**Product**
A hand-lever guillotine shear for sheet metal, on its own floor stand.

**Who needs it, and why**
- Small sheet-metal shops, schools and repair workshops that cut blanks daily.
- Hand snips curl the sheet, and powered shears cost too much and need a supply.

**Goals**
- Straight cuts to a marked line across 500 mm stock, in one stroke.
- Mild steel up to 1.5 mm, mostly 0.8 mm. Also aluminium, brass and plastic sheet.
- Edges ready to bend or weld without filing, over the full width.

**Use**
- One standing user, no power supply.
- Pull on the grip: at most 300 N in 0.8 mm steel and 500 N in 1.5 mm.
- It must survive a user hanging 800 N on the grip.
- Up to 10 strokes a minute in a dry indoor shop, with no routine greasing.
- The arm must not fall when released at any height.
- Users must be able to reset the cut after regrinding.

**Limits**
- Cutting height 650 to 850 mm above the floor.
- Room, including all movement: 1,100 mm wide, 500 mm deep, 1,500 mm high.
- Mass at most 45 kg, for two people to carry.
- Fixed to a concrete floor with M10 anchors.

**Business**
- 1,000 a year.
- Factory cost at most €260, for a €650 selling price.

**Maker**
A general metalworking firm with welding, machining, profile cutting, press brakes and painting. Foundries, forges, moulders, heat treaters, spring makers and fastener stockists are within reach.

## Design

**What a cut demands**

I estimate the cutting force as 0.5 × thickness² × 300 MPa / tan(rake), where the rake is the angle between the crossing edges. For 1.5 mm steel that is 337.5 N / tan(rake). At 10 degrees it is about 1,900 N.

A dull blade may need twice that. A user's 800 N on a lever of about 820 mm can put 4,300 N on a crossing 153 mm from the pivot, and more on a nearer one. I use 4,300 N as the blade load, which covers a dull blade in 1.5 mm steel.

**One swinging arm**

A full-width blade on a pedal-driven ram would keep the user's hands free. At a 2-degree rake it needs 337.5 / tan 2° = 9.7 kN, with two guides, a ram and a pedal linkage. The cost aim rules that out. A single arm on one pivot needs one bearing housing and brings its own lever.

The pivot sits at the left, 73 mm below the fixed edge. The far end of the cut is 539 mm from it and the grip's centre 822 mm, so the leverage there is only 1.5. That end governs the hand force.

**A curved edge for the far end**

A straight upper edge in line with the pivot closes to atan(73/539) = 7.7 degrees at the far end. The force there is 2,500 N, which means over 1,600 N on the grip.

I make the upper edge one convex arc of 850 mm radius. The rake is about 10 degrees between 100 and 200 mm from the pivot, where leverage is plentiful, and 19 degrees at the far end. The force there falls to about 955 N. A single arc can also be ground by swinging the blade about one centre.

The arm moves 35 degrees. Raised, the edges still overlap along 5 mm at the heel, so they never have to find each other again, and 511 mm stays open to 1.5 mm sheet.

**Holding the edges together**

Cutting pushes the blades apart. I assume a side thrust of 10 to 20% of the cutting force, or 95 to 190 N at the far end in 1.5 mm steel. At 190 N × 539 mm the pivot sees 102 N m.

A turned boss, 59 mm long, carries two bronze bushes on a 25 mm journal. A 60 mm thrust washer sits between boss and arm. A disc spring under the shaft nuts presses these faces together with about 6,300 N. Tipping them apart would take 6,300 N × 30 mm = 189 N m, so end play is gone. The bushes are oil-filled and the washer graphite-plugged, because nobody will grease them.

The arm is 19 mm S355 plate. A 12.7 mm plate would bend 3.4 times as far sideways. Even so, I estimate only 200 N per mm at the far end, still to be tested. Before release, a guide post there, clear of the offcut, must back the arm; its stiffness is to be worked out. It adds a fitted, wearing part to a machine with a tight cost aim.

The lower blade is adjustable too. Its four M10 screws pass through 13 mm holes and let it slide about 1.2 mm each way. It is set with a 0.14 mm gap at the heel, closing to 0.02 mm at the far end. The same movement takes up regrinding.

**Bed and stand**

The bed is a length of rolled channel, 146 × 60 mm with 9.5 mm walls, open to the front. A grey-iron casting would need a pattern and more machining, and would bend about twice as much at the same section. The channel needs only a milled blade seat and holes. A 12.7 mm pad doubles up the web around the pivot boss.

A closed pedestal of 3 mm plate, 590 × 400 × 600 mm, would weigh 28 kg and break the mass limit. Two frames of flat bar, with splayed legs, weigh about 10 kg. They put the bed at 600 mm and the cutting edge at 758 mm.

**Stops and balance**

A stop 500 mm out along the arm would carry only 1.3 kN, but it would stand under the falling offcut. I put both stops near the pivot: the 15 mm dog point of an M20 screw runs in a curved slot at 75 mm radius. With 800 N on the grip it carries 800 × 822 / 75 = 8.8 kN.

A torsion spring on the shaft's tail gives 22 N m with the arm raised and 38 N m lowered. I estimate the arm's weight at 21 and 32 N m. Pivot friction, 6,300 N × 0.1 × about 40 mm of summed face radii, is 25 N m. It should hold the arm where it is let go.

**Handle**

A 20.6 mm S355 rod is welded into a slotted socket, which two M8 screws hold on the arm's tang. At the weld, 800 N × 104 mm / 863 mm³ gives 96 MPa. A moulded rubber grip pushes on.

**Making a thousand a year**

- Bed, pad, stand parts and stop block are sawn from stock sections. The parts welded to bed and stand are S235.
- The boss is bored after welding, so that heat cannot spoil the bush fit or the square thrust face.
- The arm is plasma-cut. Its blade seat, tang and bore are then machined, since a cut edge is no fit.
- Both blades are O1 tool steel, oil-hardened and then ground, with grinding stock left on. I aim for 58 to 62 HRC.
- Shaft, boss, socket and spring pin are turned. The spring is coiled from wire.
- Bushes, thrust washer, disc spring, screws, nuts and washers are bought.

**Order of assembly**

1. Weld the leg frames, bed and handle. Bore the boss, then finish the weldments.
2. Bolt the bed to the frames and press in the bushes. Fit the stop block, and the lower blade loosely, drawn back.
3. Press the shaft into the arm and screw on the upper blade. Add the thrust washer and pass the shaft through the boss from behind. Fit washer, disc spring and two nuts.
4. Fit handle and grip.
5. Swing the arm 49 degrees above its raised stop position, slide on the slack spring and fit its pin. Lower the arm to wind it, then fit and lock the stop screw.
6. Set the lower blade with a feeler gauge and tighten it.

**Check against the brief**

- **500 mm cut:** met, 511 mm open at 1.5 mm thickness. Straightness to a marked line isn't shown, as only a hand holds the sheet; a hold-down must be worked out before release.
- **1.5 mm steel:** friction at the upper blade's screws totals about 4 × 20 kN × 0.12 = 9.6 kN against 4.3 kN. But with that load 153 mm from the pivot, the screw nearest the heel takes about 2.2 kN of its 2.4 kN, too close on assumed friction. A strip must fill the 0.5 mm gap behind the blade and back it. Cutting is to be tested.
- **Aluminium, brass and plastic:** not shown. Soft grades shear below steel's 300 MPa, but hard brass may not; thickness limits, and a gap that doesn't crack plastic, are to be worked out.
- **Pull in 0.8 mm, 300 N:** met by calculation with sharp blades; dull ones may take over 400 N, so regrinding is due once a full-width cut takes 300 N. The edge takes about 155 N m, friction and surplus spring torque 31 N m; over 804 mm, the lever of a downward pull at the far end, that is 230 N.
- **Pull in 1.5 mm, 500 N:** missed. The edge takes 955 N × 539 mm + 338 N × 73 mm = 540 N m; with the same 31 N m added, 571 N m needs about 710 N at the far end. Reaching 500 N takes a 1.14 m lever, which sweeps about 1,300 mm of width. Short cuts near the pivot are easy; full-width ones take body weight. Blades due for regrinding take (300 N × 0.804 m - 31 N m) / 155 N m = 1.36 times the force, so about 950 N here, more than a user's 800 N. A hand lever geared 950 / 500 = 1.9 to 1, and more for its own friction, would cure this but adds a pivot and cost, and lets 800 N on the grip load blades and stop 1.9 times as hard. Before release, the buyer must choose it, with that load and its longer sweep checked, or accept 710 N with sharp blades and, before regrinding is due, more than a user can pull.
- **Clean edge over the full width:** missed in 1.5 mm steel without the guide post. A thrust of 95 to 190 N opens the far end by 0.5 to 1 mm and leaves a burr. In 0.8 mm the opening is 0.14 to 0.27 mm, far over a tenth of the sheet, 0.08 mm, so it is missed there too. The post must cure both, and a heel gap below 0.14 mm is to be worked out for thin sheet.
- **800 N on the grip:** 96 MPa at the rod; the whole load path is to be proof-tested.
- **Ten strokes a minute, no greasing:** to be tested.
- **Arm stays put:** to be tested; the estimated 25 N m of friction exceeds the 6 N m by which spring and weight differ at most.
- **Resetting after regrinding:** met, by the sliding lower blade, until 0.4 mm is off the upper blade's cutting face and its screw heads stand level.
- **Cutting height:** met, 758 mm against 650 to 850 mm.
- **Room:** met, about 957 mm wide over the full swing, 414 mm deep and 1,325 mm high, against 1,100, 500 and 1,500 mm. Only while the maker fits the spring does the raised arm reach about 1,560 mm. To change a spring in a low shop, take the handle off first, which keeps the arm to 685 (pivot) + 690 (tang) = 1,375 mm.
- **Mass:** met as drawn, 40.7 kg. The model still lacks the guide post, the guard, the hold-down and any geared lever; they must share the 4.3 kg left, and are still to be weighed.
- **M10 anchors:** met, four 11 mm holes. They are essential, as the lowered grip's centre hangs about 275 mm beyond the right floor strip.
- **€260:** not costed; parts and labour must be priced at 1,000 a year. Stock sections and one pivot serve it; guide post, guard, hold-down and any geared lever add to it.

There is no blade guard or sheet hold-down. Only the balanced arm protects fingers, so this needs a risk assessment before sale. Before release, a clear fixed guard must stand between user and blades, its slot letting in sheet but no finger. Its height, and the reach from behind, are to be worked out.

design.py (build123d, millimetres) builds the pieces and their assembly, and ends with product, the parts list, where each made piece names the folder of its shop programs. Its other words: bodies: what moves as one, the first standing still; joins: how the copies of a body hold; joints: a tree, each at 0 in the pose drawn; holds_by: the pair that keeps a setting, or hand, or load; stops: copies that meet at the end of a range; springs: their two ends; order: each copy with the way it comes from, and how far; show: about six seconds of the product at work; stands: false if it is held, hung or bolted down; mounted: what a wall, door or bench holds; carries: the load of its use; yearly: how many are made in a year; spec: the ratings, loads, sizes and flows of such a product.

FILE: design.py
"""Hand-lever guillotine shear for 508 mm of sheet to 1.5 mm, on a floor stand."""
from math import atan, cos, degrees, radians, sin, tan

from build123d import *


# Threads and clearance holes. Sections and plate below have the inch sizes of stock
M6, M8, M10, M20 = 6, 8, 10, 20
CLEAR = {M6: 6.6, M8: 8.4, M10: 11}
CSK_HEAD = {M6: 13.44, M10: 22.4}  # ISO 10642
KEY = {M6: 5, M8: 6, M10: 8}  # ISO 4762 hexagon sockets
SUNK = 0.4  # countersunk heads lie this far under the face

# Stand: two frames of flat bar. The back of the bed's web is y = 0, its left end x = 0
STAND_H = 600
FLAT_W, STRIP_T, LEG_T = 50.8, 7.938, 6.35
BAR_L, BAR_T = 174, 9.525
BAR_PITCH = 128  # the rear screws mirror the front ones
STRIP_L, STRIP_PITCH = 414, 370  # holes for M10 floor anchors
LEG_SPREAD, LEG_SPLAY = 304, 11  # over the feet; degrees from plumb
LEG_L = (STAND_H - 2 * BAR_T - STRIP_T) / cos(radians(LEG_SPLAY))
FRAME_INSET = 33

# Bed: rolled channel, open to the front
BED_L, BED_H, BED_W = 590, 146.05, 60.325
BED_WALL = 9.525
SEAT_CUT = 0.5  # milled off the top flange
BED_TOP = STAND_H + BED_H - SEAT_CUT
STAND_Y = -BED_W / 2
FRAME_X = (FRAME_INSET, BED_L - FRAME_INSET)
PLUG_AT, PLUG_L = Vector(560, 717), 10  # tapped for a back gauge, and shut by a set screw

# Pivot
PIVOT_X, PIVOT_Z = 51, 685
PAD_L, PAD_H, PAD_T = 96, 82.55, 12.7
PAD_Z = STAND_H + BED_H - BED_WALL - PAD_H  # it butts under the top flange, and is welded to it
BOSS_D, BOSS_FRONT, BOSS_HOLE = 50, 50, 50.3
THRUST_D, BOSS_FLANGE = 60, 9
THRUST_T, THRUST_BORE = 5, 30.2  # a self-lubricating washer, ground parallel, centred on the shaft's seat
BUSH_BORE, BUSH_D, BUSH_L = 25, 32, 25  # ISO 2795
BUSH_FLANGE_D, BUSH_FLANGE_T = 39, 3.5
BUSH_SUNK = 1  # the rear bush stays under the thrust face
BUSH_OUTSIDE = BUSH_D + 0.04  # pressed into an H7 bore
WASHER_D, WASHER_T, NUT_T = 44, 4, 10  # ISO 7089 M24 on the journal; thin nuts, in their fine pitch sold as ISO 8675
DISC_D, DISC_BORE, DISC_T = 40, 20.4, 2.25  # DIN 2093 A40, 3.15 high when free
DISC_H = 2.5  # as set: 6,300 N on the thrust faces takes out the end play and brakes the arm
JOURNAL_D, SEAT_D, SEAT_L, UNDERCUT_D = BUSH_BORE - 0.04, 30.05, 22.5, 29.4
TAIL_D, TAIL_L = 44.45, 84  # arbor of the spring
THREAD_L, THREAD_PITCH, RELIEF_D, RELIEF_W = 26, 1.5, 17.6, 2.5
CENTRE_D, END_CHAMFER, LEAD_IN = 6, 1.5, 0.8

# Arm, drawn about the pivot as it stands at 0, near the start of a cut
ARM_T, ARM_BORE = 19.05, 30  # thick against the cut's side thrust: 200 N a mm at the toe
SPOT_D, SPOT_DEPTH = 62, 0.5  # thrust face
REBATE, REBATE_R = 4, 5  # the blade's seat runs one cutter radius past its ends
REBATE_PLAY = 0.5  # behind the blade, which its screws alone place and hold
HEEL_CENTRE, HEEL_R, HEEL_TOP, HEEL_END = Vector(26.5, 72.5), 111, 117, 268
BACK_R = 1150
THROAT_D = 16  # room for the near end of the offcut
BELLY = 3  # the arm's edge stands back from the cutting edge
HANDLE = Location((500, 390.5, 0), 38)  # the socket's mouth
TANG_L, TANG_W, SHOULDER = 55, 32, 6  # the tang lies inside the socket
TANG_T, TANG_STEP = 15.2, 1  # faced to thickness, from just short of the socket's mouth
TANG_HOLES = (14, 44)
ARM_Y = BOSS_FLANGE + THRUST_T - SPOT_DEPTH  # front face
JOURNAL_END = ARM_Y + ARM_T + BOSS_FRONT + BUSH_FLANGE_T + WASHER_T - 1.5
SHAFT_L = JOURNAL_END + THREAD_L
RAISED, LOWERED = -8, 27  # raised, the edges still overlap at the heel, and take 510 mm of 1.5 mm sheet
SWING = LOWERED - RAISED

# Blades. The rake is 19 degrees at the heel, 10 where the leverage is 5, and 19 at the toe, where it is 1.5
EDGE_START, EDGE_R = Vector(-5, 61), 850  # the upper edge is one arc, which a grinder can swing
HEEL_SLOPE, TOE_SLOPE = 10, 45.6
MID_SLOPE = (HEEL_SLOPE + TOE_SLOPE) / 2
UPPER_W, UPPER_T, UPPER_PITCH = 38, 9.1, 131
LOWER_L, LOWER_W, LOWER_T, LOWER_PITCH = 520, 50.6, 12.3, 140
BLADE_SCREWS = (-1.5, -0.5, 0.5, 1.5)  # pitches from the middle
RELIEF, LAND = 3, 7  # 87 degree upper edge; square lower edge, relieved under its land
UPPER_RELIEF = UPPER_T * tan(radians(RELIEF))
# The lower blade slides 1.2 each way under its screws and is set to a feeler: a tenth of the thickest sheet at the heel,
# closing until the edges all but brush at the toe, where the cut springs the arm away
GAP, TOE_GAP = 0.14, 0.02
TOE_IN = degrees(atan((GAP - TOE_GAP) / LOWER_L))
SETTING_D, POCKET_D, POCKET_DEPTH, POCKET_R = 13, 24, 8, 0.762  # oversize holes and their counterbores
M10_WASHER = (20, 10.5, 2)  # ISO 7089
UPPER_Y = ARM_Y + REBATE - UPPER_T
LOWER_AT = Vector(BED_L - LOWER_L / 2, UPPER_Y - (GAP + TOE_GAP) / 2 - LOWER_W / 2, BED_TOP)
LOWER_HOLES = [n * LOWER_PITCH for n in BLADE_SCREWS]

# The block keeps a sheet from being pushed along the bed into the arm's heel
BLOCK_L, BLOCK_W, BLOCK_H = 41.275, 19, 14.287
BLOCK_AT = Vector(46, -39, BED_TOP)
BLOCK_HOLES = (-9, 9)

# Both stops lie under the pivot's end of the cut, clear of the offcut: the dog point of a set screw in the arm's lug
# runs in a slot of a plate behind the web
STOP_R, STOP_ANGLE, LUG_R, LUG_ARC = 75, -12, 21, (-88, 0, 63)
STOP_L, DOG_D, DOG_L, DOG_CLEAR = 45, 15, 10, 2.5  # ISO 4028 M20; its tip stands clear of the web
PLATE_AT, PLATE_W, PLATE_H, PLATE_T, TRACK_W = Vector(42, -70), 53.975, 86, 11.112, 16

# Return spring, wound tighter as the arm goes down. It carries the arm's weight; the hand lifts against the pivot's friction
WIRE, COIL_R, COIL_PITCH, COIL_TURNS = 7.938, 29, 8.5, 8.25
COIL_L = COIL_PITCH * COIL_TURNS
PRELOAD = 57  # degrees: 22 N m raised and 38 lowered, against 21 and 32 of the arm's weight
ARM_LEG, BED_LEG, LEG_OVER = 45, 122, 12
PIN_D, PIN_HEAD_D, PIN_NECK, PIN_HEAD = 19, 31.75, 9, 7
ANCHOR_D, ANCHOR_L = 19.05, 125
SPRING_Y = ARM_Y + ARM_T + PIN_NECK - WIRE / 2 - 0.5

# Handle
SOCKET_D, SOCKET_L, CONE_L, CONE_D = 38.1, 84, 8, 30
SLOT_W, SLOT_L = TANG_T + 0.15, TANG_L + 1.5
HEAD_SEAT_D, HEAD_SEAT_Z = 14, 12
ROD_D, ROD_HOLE, ROD_IN = 20.637, 20.8, 15  # the rod is welded into a seat, with a 4.5 fillet
HANDLE_L = 241
GRIP_D, GRIP_L, GRIP_END, GRIP_BORE = 28, 106, 4, 19.6
LIP_D, LIP_L = 30, 3
ROD_L = HANDLE_L - GRIP_END - SOCKET_L + ROD_IN

UP = (Align.CENTER, Align.CENTER, Align.MIN)
DOWN = (Align.CENTER, Align.CENTER, Align.MAX)


def polar(r, angle):
    return Vector(r * cos(radians(angle)), r * sin(radians(angle)))


def edge_point(slope, inset=0, further=0):
    """The point `inset` inside the cutting edge where this rises at `slope` degrees, or `further` mm along."""
    return EDGE_CENTRE + polar(EDGE_R - inset, slope - 90 + degrees(further / (EDGE_R - inset)))


def edge_arc(inset, over=0):
    return edge_point(HEEL_SLOPE, inset, -over), edge_point(MID_SLOPE, inset), edge_point(TOE_SLOPE, inset, over)


def band(outer, inner, over=0):
    """The strip between two arcs inside the cutting edge, `over` longer than the blade at each end."""
    low, high = edge_arc(outer, over), edge_arc(inner, over)
    with BuildSketch() as strip:
        with BuildLine():
            ThreePointArc(*low)
            ThreePointArc(*high)
            Line(low[0], high[0])
            Line(low[2], high[2])
        make_face()
    return strip.sketch


def on_handle(u, v=0):
    return (HANDLE * Pos(u, v)).position


EDGE_CENTRE = EDGE_START + polar(EDGE_R, HEEL_SLOPE + 90)
UPPER_HOLES = [edge_point(MID_SLOPE, UPPER_W / 2, n * UPPER_PITCH) for n in BLADE_SCREWS]
STOP_AT = polar(STOP_R, STOP_ANGLE)
PIN_AT = Vector(-COIL_R - (WIRE + PIN_D) / 2, ARM_LEG)
ANCHOR_AT = Vector(PIVOT_X + BED_LEG, PIVOT_Z - COIL_R - (WIRE + ANCHOR_D) / 2)
SEAT_HOLES = {M10: [(LOWER_AT.X + x, LOWER_AT.Y) for x in LOWER_HOLES], M6: [(BLOCK_AT.X, BLOCK_AT.Y + y) for y in BLOCK_HOLES]}


def countersunk(d):
    CounterSinkHole(CLEAR[d] / 2, CSK_HEAD[d] / 2 + SUNK, counter_sink_angle=90)


def drilled_flat(length, thickness, pitch):
    with BuildPart() as flat:
        Box(FLAT_W, length, thickness, align=UP)
        with GridLocations(0, pitch, 1, 2):
            Hole(CLEAR[M10] / 2)
    return flat.part


def make_floor_strip():
    return drilled_flat(STRIP_L, STRIP_T, STRIP_PITCH)


def make_cross_bar():
    return drilled_flat(BAR_L, BAR_T, BAR_PITCH)


def make_leg():
    """Lies along z, the middle of its foot at the origin; both ends are sawn to the splay."""
    rise = LEG_T / 2 * tan(radians(LEG_SPLAY))
    with BuildPart() as leg:
        with BuildSketch(Plane.YZ):
            Polygon((-LEG_T / 2, -rise), (LEG_T / 2, rise), (LEG_T / 2, LEG_L + rise), (-LEG_T / 2, LEG_L - rise), align=None)
        extrude(amount=FLAT_W / 2, both=True)
    return leg.part


def make_bed():
    """The back of the web on z = 0, the flanges towards +z, the underside on y = 0."""
    top = BED_H - SEAT_CUT
    with BuildPart() as bed:
        Box(BED_L, top, BED_W, align=Align.MIN)
        with Locations((0, BED_WALL, BED_WALL)):
            Box(BED_L, BED_H - 2 * BED_WALL, BED_W, align=Align.MIN, mode=Mode.SUBTRACT)
        for (x, z), d in ((PIVOT_X, PIVOT_Z), BOSS_HOLE), ((PLUG_AT.X, PLUG_AT.Y), M10):
            with Locations((x, z - STAND_H)):
                Hole(d / 2)
        for thread, places in SEAT_HOLES.items():
            with Locations(Plane.XZ.offset(-top)), Locations(*[(x, -y) for x, y in places]):
                Cylinder(thread / 2, BED_WALL, align=UP, mode=Mode.SUBTRACT)
    return bed.part


def make_pivot_pad():
    with BuildPart() as pad:
        Box(PAD_L, PAD_H, PAD_T, align=Align.MIN)
        with Locations((PIVOT_X, PIVOT_Z - PAD_Z)):
            Hole(BOSS_HOLE / 2)
    return pad.part


def make_pivot_boss():
    with BuildPart() as boss:
        Cylinder(BOSS_D / 2, BOSS_FRONT, align=UP)
        chamfer(boss.edges().sort_by(Axis.Z)[-1], 1)
        Cylinder(THRUST_D / 2, BOSS_FLANGE, align=DOWN)
        Hole(BUSH_D / 2)
        chamfer(boss.edges().filter_by(GeomType.CIRCLE).sort_by(SortBy.RADIUS)[:2], LEAD_IN)
    return boss.part


def stop_track():
    """The angles about the pivot at which the slot's two ends are centred."""
    play = degrees((TRACK_W - DOG_D) / 2 / STOP_R)
    return STOP_ANGLE - LOWERED + play, STOP_ANGLE - RAISED - play


def stop_slot(width):
    low, high = stop_track()
    with BuildSketch() as slot:
        SlotArc(Edge.make_circle(STOP_R, start_angle=low, end_angle=high), width)
    return slot.sketch


def make_stop_plate():
    """About the pivot, the face towards the arm on z = 0."""
    with BuildPart() as plate:
        with Locations(PLATE_AT):
            Box(PLATE_W, PLATE_H, PLATE_T, align=Align.MIN)
        extrude(stop_slot(TRACK_W), PLATE_T, dir=(0, 0, 1), mode=Mode.SUBTRACT)
    return plate.part


def make_spring_anchor():
    with BuildPart() as anchor:
        Cylinder(ANCHOR_D / 2, ANCHOR_L, align=UP)
    return anchor.part


def make_lower_blade():
    back, under = LOWER_W / 2, (LOWER_T - LAND) * tan(radians(RELIEF))
    with BuildPart() as blade:
        with BuildSketch(Plane.YZ):
            Polygon((-back, 0), (back - under, 0), (back, LOWER_T - LAND), (back, LOWER_T), (-back, LOWER_T), align=None)
        extrude(amount=LOWER_L / 2, both=True)
        with Locations(*[(x, 0, LOWER_T) for x in LOWER_HOLES]):
            CounterBoreHole(SETTING_D / 2, POCKET_D / 2, POCKET_DEPTH)
        floors = blade.faces().filter_by(Plane.XY).group_by(Axis.Z)[1]
        fillet([edge for floor in floors for edge in floor.outer_wire().edges()], POCKET_R)
    return blade.part


def make_stop_block():
    with BuildPart() as block:
        Box(BLOCK_W, BLOCK_L, BLOCK_H, align=UP)
        with Locations(*[(0, y, BLOCK_H) for y in BLOCK_HOLES]):
            countersunk(M6)
    return block.part


def arm_outline():
    belly = edge_arc(BELLY)
    throat = belly[0] - polar(THROAT_D / 2, HEEL_SLOPE + 90)
    lip = 2 * throat - belly[0]
    heel = [HEEL_CENTRE + polar(HEEL_R, a) for a in (HEEL_TOP, 180, HEEL_END)]
    lug = [STOP_AT + polar(LUG_R, a) for a in LUG_ARC]
    half = TANG_W / 2
    with BuildSketch() as outline:
        with BuildLine():
            ThreePointArc(*belly)
            Polyline(belly[2], on_handle(-SHOULDER, -half - SHOULDER), on_handle(0, -half),
                     on_handle(TANG_L, -half), on_handle(TANG_L, half), on_handle(0, half))
            RadiusArc(on_handle(0, half), heel[0], BACK_R)
            ThreePointArc(*heel)
            Line(heel[2], lug[0])
            ThreePointArc(*lug)
            Line(lug[2], lip)
            ThreePointArc(lip, throat - polar(THROAT_D / 2, HEEL_SLOPE), belly[0])
        make_face()
    return outline.sketch


def rebate_outline():
    with BuildSketch() as rebate:
        add(band(-REBATE_R, UPPER_W + REBATE_PLAY, REBATE_R))
        fillet(rebate.vertices().sort_by_distance(EDGE_CENTRE)[:2], REBATE_R)
    return rebate.sketch


def make_arm():
    """The pivot at the origin, the front face on z = 0."""
    with BuildPart() as arm:
        extrude(arm_outline(), ARM_T, dir=(0, 0, -1))
        extrude(rebate_outline(), REBATE, dir=(0, 0, -1), mode=Mode.SUBTRACT)
        with Locations(HANDLE * Pos(TANG_L / 2, 0)):
            Box(TANG_L + 2 * TANG_STEP, TANG_W + 2 * SHOULDER, ARM_T - TANG_T, align=DOWN, mode=Mode.SUBTRACT)
        CounterBoreHole(ARM_BORE / 2, SPOT_D / 2, SPOT_DEPTH)
        with Locations(*UPPER_HOLES, PIN_AT):
            Hole(M10 / 2)
        with Locations(STOP_AT):
            Hole(M20 / 2)
        with Locations(*map(on_handle, TANG_HOLES)):
            Hole(CLEAR[M8] / 2)
    return arm.part


def make_upper_blade():
    """In the arm's frame, the cutting face on z = 0."""
    with BuildPart() as blade:
        with BuildSketch(Plane(EDGE_CENTRE, x_dir=polar(1, HEEL_SLOPE - 90), z_dir=polar(1, HEEL_SLOPE - 180))):
            Polygon((EDGE_R, 0), (EDGE_R - UPPER_W, 0), (EDGE_R - UPPER_W, -UPPER_T), (EDGE_R - UPPER_RELIEF, -UPPER_T), align=None)
        revolve(axis=Axis(EDGE_CENTRE, (0, 0, 1)), revolution_arc=TOE_SLOPE - HEEL_SLOPE)
        with Locations(*UPPER_HOLES):
            countersunk(M10)
    return blade.part


def make_pivot_shaft():
    """The shoulder behind the arm on z = 0, the M20 x 1.5 end towards +z."""
    with BuildPart() as shaft:
        with BuildSketch(Plane.XZ) as half:
            steps = [(TAIL_D, -TAIL_L, 0), (UNDERCUT_D, 0, RELIEF_W), (SEAT_D, RELIEF_W, SEAT_L), (JOURNAL_D, SEAT_L, JOURNAL_END),
                     (RELIEF_D, JOURNAL_END, JOURNAL_END + RELIEF_W), (M20, JOURNAL_END + RELIEF_W, SHAFT_L)]
            Polygon((0, -TAIL_L), *[(d / 2, z) for d, *ends in steps for z in ends],
                    (CENTRE_D / 2, SHAFT_L), (0, SHAFT_L - CENTRE_D / 2 / tan(radians(30))), align=None)
            for d, z, size in ((TAIL_D, -TAIL_L, END_CHAMFER), (SEAT_D, SEAT_L, LEAD_IN),
                               (JOURNAL_D, JOURNAL_END, LEAD_IN), (M20, SHAFT_L, END_CHAMFER)):
                chamfer(half.vertices().sort_by_distance((d / 2, z))[0], size)
        revolve(axis=Axis.Z)
    return shaft.part


def make_spring_pin():
    with BuildPart() as pin:
        Cylinder(PIN_D / 2, PIN_NECK, align=UP)
        with Locations((0, 0, PIN_NECK)):
            Cylinder(PIN_HEAD_D / 2, PIN_HEAD, align=UP)
        chamfer(pin.edges().sort_by(Axis.Z)[-1], 0.5)
        Hole(CLEAR[M10] / 2)
    return pin.part


def make_return_spring():
    """A left-hand coil that runs from the arm's leg on z = 0 towards -z, to the bed's leg."""
    with BuildPart() as quarter:
        with BuildLine() as path:
            Helix(COIL_PITCH, COIL_PITCH / 4, COIL_R, lefthand=True)
        with BuildSketch(Plane.XZ), Locations((COIL_R, 0)):
            Circle(WIRE / 2)
        sweep(path=path.line, is_frenet=True)
    with BuildPart() as spring:
        with Locations(*[Location((0, 0, -n * COIL_PITCH / 4), 90 * n + 180) for n in range(1, int(4 * COIL_TURNS) + 1)]):
            add(quarter.part)
        for end, leg in zip(spring.faces().filter_by(GeomType.PLANE).sort_by(Axis.Z), (BED_LEG, ARM_LEG)):
            extrude(end, leg + LEG_OVER)
    return spring.part


def make_handle_socket():
    """Along x from its mouth; the screws go in from +z."""
    with BuildPart() as socket:
        with BuildSketch():
            Polygon((0, 0), (SOCKET_L - ROD_IN, 0), (SOCKET_L - ROD_IN, ROD_HOLE / 2), (SOCKET_L, ROD_HOLE / 2), (SOCKET_L, CONE_D / 2),
                    (SOCKET_L - CONE_L, SOCKET_D / 2), (0, SOCKET_D / 2), align=None)
        revolve(axis=Axis.X)
        with BuildSketch(Plane.XZ):
            SlotCenterToCenter(2 * SLOT_L, SLOT_W)
        extrude(amount=SOCKET_D, both=True, mode=Mode.SUBTRACT)
        with Locations(*[(x, 0, 0) for x in TANG_HOLES]):
            Cylinder(M8 / 2, SOCKET_D, align=DOWN, mode=Mode.SUBTRACT)
            Cylinder(CLEAR[M8] / 2, SOCKET_D, align=UP, mode=Mode.SUBTRACT)
            with Locations((0, 0, HEAD_SEAT_Z)):
                Cylinder(HEAD_SEAT_D / 2, SOCKET_D, align=UP, mode=Mode.SUBTRACT)
    return socket.part


def make_handle_rod():
    with BuildPart() as rod:
        Cylinder(ROD_D / 2, ROD_L, align=UP)
    return rod.part


def make_grip():
    """The mouth on z = 0."""
    with BuildPart() as grip:
        Cylinder(GRIP_D / 2, GRIP_L, align=UP)
        fillet(grip.edges().sort_by(Axis.Z)[-1], 1.5)
        Cone(LIP_D / 2, GRIP_D / 2, LIP_L, align=UP)
        Cylinder(GRIP_BORE / 2, GRIP_L - GRIP_END, align=UP, mode=Mode.SUBTRACT)
    return grip.part


# Bought parts
def make_ring(outside, bore, thickness):
    with BuildPart() as ring:
        Cylinder(outside / 2, thickness, align=UP)
        Hole(bore / 2)
    return ring.part


def make_flanged_bush():
    with BuildPart() as bush:
        Cylinder(BUSH_FLANGE_D / 2, BUSH_FLANGE_T, align=UP)
        Cylinder(BUSH_OUTSIDE / 2, BUSH_L - BUSH_FLANGE_T, align=DOWN)
        Hole(BUSH_BORE / 2)
    return bush.part


def make_disc_spring():
    with BuildPart() as disc:
        with BuildSketch(Plane.XZ):
            Polygon((DISC_D / 2, 0), (DISC_D / 2, DISC_T), (DISC_BORE / 2, DISC_H), (DISC_BORE / 2, DISC_H - DISC_T), align=None)
        revolve(axis=Axis.Z)
    return disc.part


def make_screw(kind, d, length):
    with BuildPart() as screw:
        Cylinder(d / 2, length, align=DOWN)
        if kind == "countersunk":
            top, key = 0, KEY[d] * 0.75
            Cone(d / 2, CSK_HEAD[d] / 2, (CSK_HEAD[d] - d) / 2, align=DOWN)
        elif kind == "button":
            top, key = 0.55 * d, KEY[d] * 0.75
            Cylinder(0.875 * d, top, align=UP)
            fillet(screw.edges().sort_by(Axis.Z)[-1], 0.85 * top)
        else:
            top, key = d, KEY[d]
            Cylinder((1.5 * d + 1) / 2, top, align=UP)
            chamfer(screw.edges().sort_by(Axis.Z)[-1], 0.1 * d)
        with BuildSketch(Plane.XY.offset(top)):
            RegularPolygon(key / 2, 6, major_radius=False)
        extrude(amount=-0.4 * d, mode=Mode.SUBTRACT)
    return screw.part


def make_set_screw(d, length, dog=0):
    with BuildPart() as screw:
        Cylinder(d / 2, length - dog, align=DOWN)
        if dog:
            Cylinder(DOG_D / 2, length, align=DOWN)
        with BuildSketch():
            RegularPolygon(d / 4, 6, major_radius=False)
        extrude(amount=-0.4 * d, mode=Mode.SUBTRACT)
    return screw.part


def make_nut(d, flats, height, collar=0):
    with BuildPart() as nut:
        Cylinder(0.58 * flats, height, align=UP)
        chamfer(nut.edges().filter_by(GeomType.CIRCLE), 0.08 * flats)
        with BuildSketch():
            RegularPolygon(flats / 2, 6, major_radius=False)
        extrude(amount=height, mode=Mode.INTERSECT)
        if collar:
            with Locations((0, 0, height)):
                Cone(0.47 * flats, 0.4 * flats, collar, align=UP)
        Hole(d / 2)
    return nut.part


def front(x, y, z):
    """A place whose z axis points at the user."""
    return Pos(x, y, z) * Rot(90, 0, 0)


def pivot(y):
    return front(PIVOT_X, y, PIVOT_Z)


FLIP = Rot(180, 0, 0)
ARM_AT = pivot(ARM_Y)
HANDLE_AT = ARM_AT * Pos(0, 0, TANG_T / 2 - ARM_T) * HANDLE
ARM_TIP, BED_TIP = Vector(-COIL_R, ARM_LEG + LEG_OVER, 0), Vector(BED_LEG + LEG_OVER, -COIL_R, -COIL_L)
SPRING_TIPS = [list((pivot(SPRING_Y) * Pos(tip)).position) for tip in (ARM_TIP, BED_TIP)]

if __name__ == "__main__":
    strip, bar, leg = make_floor_strip(), make_cross_bar(), make_leg()
    frames = [Pos(x, STAND_Y, 0) for x in FRAME_X]
    foot = Pos(0, (LEG_T - LEG_SPREAD) / 2, STRIP_T) * Rot(-LEG_SPLAY, 0, 0)
    bolts = [frame * Pos(0, side * BAR_PITCH / 2, STAND_H) for frame in frames for side in (-1, 1)]
    under = Pos(0, 0, -2 * BAR_T) * FLIP
    stop, pin = (ARM_AT * Pos(at) * Pos(0, 0, -ARM_T) * FLIP for at in (STOP_AT, PIN_AT))
    pockets = [Pos(LOWER_AT + (x, 0, LOWER_T - POCKET_DEPTH)) for x in LOWER_HOLES]
    washer = pivot(-BOSS_FRONT - BUSH_FLANGE_T)
    upper_screw, block_screw = make_screw("countersunk", M10, 20), make_screw("countersunk", M6, 20)
    lower_screw, stand_screw, handle_screw = make_screw("button", M10, 16), make_screw("button", M10, 35), make_screw("cap", M8, 30)
    m10_washer, on_washer = make_ring(*M10_WASHER), Pos(0, 0, M10_WASHER[2])
    stand_nut, thin_nut = make_nut(M10, 16, 8.4, collar=3), make_nut(M20, 30, NUT_T)
    assembly = Compound(children=[
        *[frame * strip for frame in frames],  # Floor strip
        *[frame * Rot(0, 0, turn) * foot * leg for frame in frames for turn in (0, 180)],  # Leg
        *[frame * Pos(0, 0, STAND_H - n * BAR_T) * bar for n in (2, 1) for frame in frames],  # Cross bar
        *[place * stand_screw for place in bolts],  # Stand screw
        *[place * under * m10_washer for place in bolts],  # Stand washer
        *[place * under * on_washer * stand_nut for place in bolts],  # Stand nut
        front(0, 0, STAND_H) * make_bed(),  # Bed-1
        front(0, -BED_WALL, PAD_Z) * make_pivot_pad(),  # Pivot pad-1
        pivot(0) * make_pivot_boss(),  # Pivot boss-1
        pivot(PLATE_T) * make_stop_plate(),  # Stop plate-1
        front(ANCHOR_AT.X, ANCHOR_L, ANCHOR_AT.Y) * make_spring_anchor(),  # Spring anchor-1
        front(PLUG_AT.X, -PLUG_L, PLUG_AT.Y) * make_set_screw(M10, PLUG_L),  # Plug screw-1
        pivot(BOSS_FLANGE - BUSH_SUNK) * make_ring(BUSH_OUTSIDE, BUSH_BORE, BUSH_L),  # Rear bush-1
        pivot(-BOSS_FRONT) * make_flanged_bush(),  # Front bush-1
        Pos(LOWER_AT) * Rot(0, 0, TOE_IN) * make_lower_blade(),  # Lower blade-1
        *[place * m10_washer for place in pockets],  # Lower blade washer
        *[place * on_washer * lower_screw for place in pockets],  # Lower blade screw
        Pos(BLOCK_AT) * make_stop_block(),  # Stop block-1
        *[Pos(BLOCK_AT + (0, y, BLOCK_H - SUNK)) * block_screw for y in BLOCK_HOLES],  # Block screw
        ARM_AT * make_arm(),  # Arm-1
        pivot(UPPER_Y) * make_upper_blade(),  # Upper blade-1
        *[pivot(UPPER_Y + SUNK) * Pos(hole) * upper_screw for hole in UPPER_HOLES],  # Upper blade screw
        pivot(ARM_Y + ARM_T) * make_pivot_shaft(),  # Pivot shaft-1
        pivot(ARM_Y + SPOT_DEPTH) * make_ring(THRUST_D, THRUST_BORE, THRUST_T),  # Thrust washer-1
        washer * make_ring(WASHER_D, BUSH_BORE, WASHER_T),  # Pivot washer-1
        washer * Pos(0, 0, WASHER_T) * make_disc_spring(),  # Disc spring-1
        *[washer * Pos(0, 0, WASHER_T + DISC_H + n * NUT_T) * thin_nut for n in (0, 1)],  # Pivot nut
        pivot(SPRING_Y) * make_return_spring(),  # Return spring-1
        pin * make_spring_pin(),  # Spring pin-1
        pin * Pos(0, 0, PIN_NECK + PIN_HEAD) * make_screw("cap", M10, 30),  # Pin screw-1
        stop * Pos(0, 0, DOG_CLEAR + STOP_L - ARM_Y - ARM_T) * make_set_screw(M20, STOP_L, DOG_L),  # Stop screw-1
        stop * thin_nut,  # Stop nut-1
        HANDLE_AT * make_handle_socket(),  # Handle socket-1
        *[HANDLE_AT * Pos(x, 0, HEAD_SEAT_Z) * handle_screw for x in TANG_HOLES],  # Handle screw
        HANDLE_AT * Pos(SOCKET_L - ROD_IN, 0, 0) * Rot(0, 90, 0) * make_handle_rod(),  # Handle rod-1
        HANDLE_AT * Pos(HANDLE_L - GRIP_L, 0, 0) * Rot(0, 90, 0) * make_grip(),  # Grip-1
    ])


def copies(name, *numbers):
    return [f"{name}-{n}" for n in numbers]


def put(names, way, travel):
    return {"put": names if isinstance(names, list) else [names], "from": list(way), "travel": travel}


def made(name, material, finish):
    return {name: {"folder": name.lower().replace(" ", "_"), "material": material, "finish": finish}}


def bought(name, what, finish="blackened steel", **more):
    return {name: {"bought": what, "finish": finish, **more}}


def leg_frame(n):
    return {"group": f"frame {n}", "steps": [
        {"put": [f"Floor strip-{n}"]}, put(copies("Leg", 2 * n - 1, 2 * n), ABOVE, 30), put(f"Cross bar-{n}", ABOVE, 30)]}


ABOVE, BELOW, FRONT, BEHIND = (0, 0, 1), (0, 0, -1), (0, -1, 0), (0, 1, 0)
OUTWARD = tuple(Plane(HANDLE_AT).x_dir)
CUT_FORCE, HAND_FORCE = 4300, 800  # N at most in 1.5 mm mild steel: on a dull blade (2,000 sharp), and body weight on the grip
# N mm at the toe of a full-length cut in mild steel: 0.8 mm takes 230 N on the grip; 1.5 mm takes 700 N there,
# and 300 N or less within 100 mm of the pivot
EDGE_TORQUE = {0.8: 155_000, 1.5: 540_000}
S235, S355, GREY, BLACK = "mild steel S235", "structural steel S355", "#6c6e73 paint", "blackened steel"

product = {
    "name": "Hand-lever guillotine shear",
    "yearly": 1000,
    "pieces": {
        **made("Floor strip", S235, GREY), **made("Leg", S235, GREY), **made("Cross bar", S235, GREY),
        **made("Bed", S235, GREY), **made("Pivot pad", S235, GREY), **made("Pivot boss", S235, GREY),
        **made("Stop plate", S235, GREY), **made("Spring anchor", S235, GREY), **made("Arm", S355, GREY),
        **made("Lower blade", "tool steel O1", "ground steel"), **made("Upper blade", "tool steel O1", "ground steel"),
        **made("Stop block", "steel C45", BLACK), **made("Spring pin", "steel C45", BLACK),
        **made("Pivot shaft", "steel C45", BLACK), **made("Return spring", "spring steel", BLACK),
        **made("Handle socket", S235, BLACK), **made("Handle rod", S355, BLACK), **made("Grip", "rubber NBR", "black rubber"),
        **bought("Thrust washer", "graphite-plugged bronze thrust washer, ground, 30.2 x 60 x 5", "bronze", material="bronze CuAl10"),
        **bought("Rear bush", "oil-filled sintered bronze bush ISO 2795 25 x 32 x 25", "bronze", material="sintered bronze"),
        **bought("Front bush", "oil-filled sintered bronze flanged bush ISO 2795 25 x 32 x 25", "bronze", material="sintered bronze"),
        **bought("Stand screw", "ISO7380 M10x35"), **bought("Stand washer", "ISO7089 M10"), **bought("Stand nut", "ISO7040 M10"),
        **bought("Lower blade screw", "ISO7380 M10x16"), **bought("Lower blade washer", "ISO7089 M10"),
        **bought("Upper blade screw", "ISO10642 M10x20"), **bought("Block screw", "ISO10642 M6x20"), **bought("Plug screw", "ISO4026 M10x10"),
        **bought("Pin screw", "ISO4762 M10x30"), **bought("Handle screw", "ISO4762 M8x30"), **bought("Stop nut", "ISO4035 M20"),
        **bought("Stop screw", "dog-point set screw ISO 4028 M20x45, 45H", material="alloy steel 42CrMo4",
                 threads=[{"male": True, "d": M20, "pitch": 2.5, "from": [0, 0, 0], "to": [0, 0, DOG_L - STOP_L]}]),
        **bought("Pivot washer", "ISO7089 M24"), **bought("Pivot nut", "ISO4035 M20x1.5"),
        **bought("Disc spring", "disc spring DIN 2093 A40, 40 x 20.4 x 2.25", material="spring steel"),
    },
    "bodies": {
        "frame": ["Bed-1"],
        "arm": ["Arm-1", "Upper blade-1", *copies("Upper blade screw", 1, 2, 3, 4), "Pivot shaft-1", "Pivot washer-1", "Disc spring-1",
                *copies("Pivot nut", 1, 2), "Spring pin-1", "Pin screw-1", "Handle socket-1", *copies("Handle screw", 1, 2),
                "Handle rod-1", "Grip-1", "Stop screw-1", "Stop nut-1"],
    },
    "joins": [  # all welds are MIG fillets
        *[[f"Leg-{n}", f"{end}-{(n + 1) // 2}", "weld"] for n in (1, 2, 3, 4) for end in ("Floor strip", "Cross bar")],
        *[[name, "Bed-1", "weld"] for name in ("Cross bar-3", "Cross bar-4", "Pivot pad-1", "Pivot boss-1", "Stop plate-1", "Spring anchor-1")],
        ["Pivot boss-1", "Pivot pad-1", "weld"], ["Handle rod-1", "Handle socket-1", "weld"],
        ["Rear bush-1", "Pivot boss-1", "press"], ["Front bush-1", "Pivot boss-1", "press"],
        ["Pivot shaft-1", "Arm-1", "press"], ["Grip-1", "Handle rod-1", "press"],
    ],
    "joints": [{"name": "cut", "type": "hinge", "on": "frame", "moves": "arm", "at": [PIVOT_X, 0, PIVOT_Z], "axis": [0, 1, 0],
                "range": [RAISED, LOWERED], "holds_by": ["Pivot washer-1", "Front bush-1"]}],  # 25 N m, over half of it at the thrust washer
    "stops": [{"joint": "cut", "at": end, "between": ["Stop screw-1", "Stop plate-1"]} for end in (RAISED, LOWERED)],
    "springs": [{"copy": "Return spring-1", "from": ["arm", SPRING_TIPS[0]], "to": ["frame", SPRING_TIPS[1]]}],
    "order": [
        leg_frame(1), leg_frame(2),
        {"group": "bed", "steps": [
            {"put": ["Bed-1"]}, put(copies("Cross bar", 3, 4), BELOW, 30), put("Pivot pad-1", FRONT, 70),
            put("Pivot boss-1", BEHIND, 70), put("Stop plate-1", BEHIND, 30), put("Spring anchor-1", BEHIND, 30)]},
        {"group": "handle", "steps": [{"put": ["Handle socket-1"]}, put("Handle rod-1", OUTWARD, 40)]},
        {"group": "arm", "steps": [
            {"put": ["Arm-1"]}, put("Pivot shaft-1", BEHIND, 130), put("Upper blade-1", FRONT, 30),
            put(copies("Upper blade screw", 1, 2, 3, 4), FRONT, 30), put("Thrust washer-1", FRONT, 110)]},
        {"put": ["@frame 1"]}, put("@frame 2", ABOVE, 30), put("@bed", ABOVE, 30),
        put(copies("Stand screw", 1, 2, 3, 4), ABOVE, 45), put(copies("Stand washer", 1, 2, 3, 4), BELOW, 20),
        put(copies("Stand nut", 1, 2, 3, 4), BELOW, 20),
        put("Rear bush-1", BEHIND, 40), put("Front bush-1", FRONT, 40), put("Plug screw-1", FRONT, 70),
        put("Lower blade-1", ABOVE, 30), put(copies("Lower blade washer", 1, 2, 3, 4), ABOVE, 30),
        put(copies("Lower blade screw", 1, 2, 3, 4), ABOVE, 30),  # loose and drawn back until the arm is on
        put("Stop block-1", ABOVE, 30), put(copies("Block screw", 1, 2), ABOVE, 30),
        put("@arm", BEHIND, 230), put("Pivot washer-1", FRONT, 40), put("Disc spring-1", FRONT, 40),
        put("Pivot nut-1", FRONT, 40), put("Pivot nut-2", FRONT, 40),
        put("@handle", OUTWARD, 70), put(copies("Handle screw", 1, 2), FRONT, 40), put("Grip-1", OUTWARD, 120),
        # Without its stop screw the arm swings up by PRELOAD, where the spring goes on and comes off slack.
        # Lowering the arm winds it, and the stop screw goes in last. The spring is drawn as wound
        put("Return spring-1", BEHIND, 100), put("Spring pin-1", BEHIND, 90), put("Pin screw-1", BEHIND, 90),
        put("Stop screw-1", BEHIND, 50), put("Stop nut-1", BEHIND, 30),
    ],
    "show": [{"move": {"cut": RAISED}, "seconds": 0.5}, {"move": {"cut": LOWERED}, "seconds": 2}, {"move": {"cut": RAISED}, "seconds": 1},
             {"move": {"cut": LOWERED}, "seconds": 2}, {"move": {"cut": 0}, "seconds": 1}],
    "stands": False,  # idle it stands by itself; the grip overhangs the legs, so it is anchored for cutting
    "mounted": copies("Floor strip", 1, 2),
    "carries": [{"on": ["Lower blade-1"], "newtons": CUT_FORCE}],
    "spec": {
        "size": [780, STRIP_L, 1235], "grams": 37200,
        "mates": [["Floor strip-1", "M10 anchors"], ["Floor strip-2", "M10 anchors"]],
        "work": [{"drive": "cut", "by": "arm", "out": "cut", "travel": SWING, "newtons": torque} for torque in EDGE_TORQUE.values()],
        "loads": [{"joint": "cut", "newtons": HAND_FORCE}],
    },
}
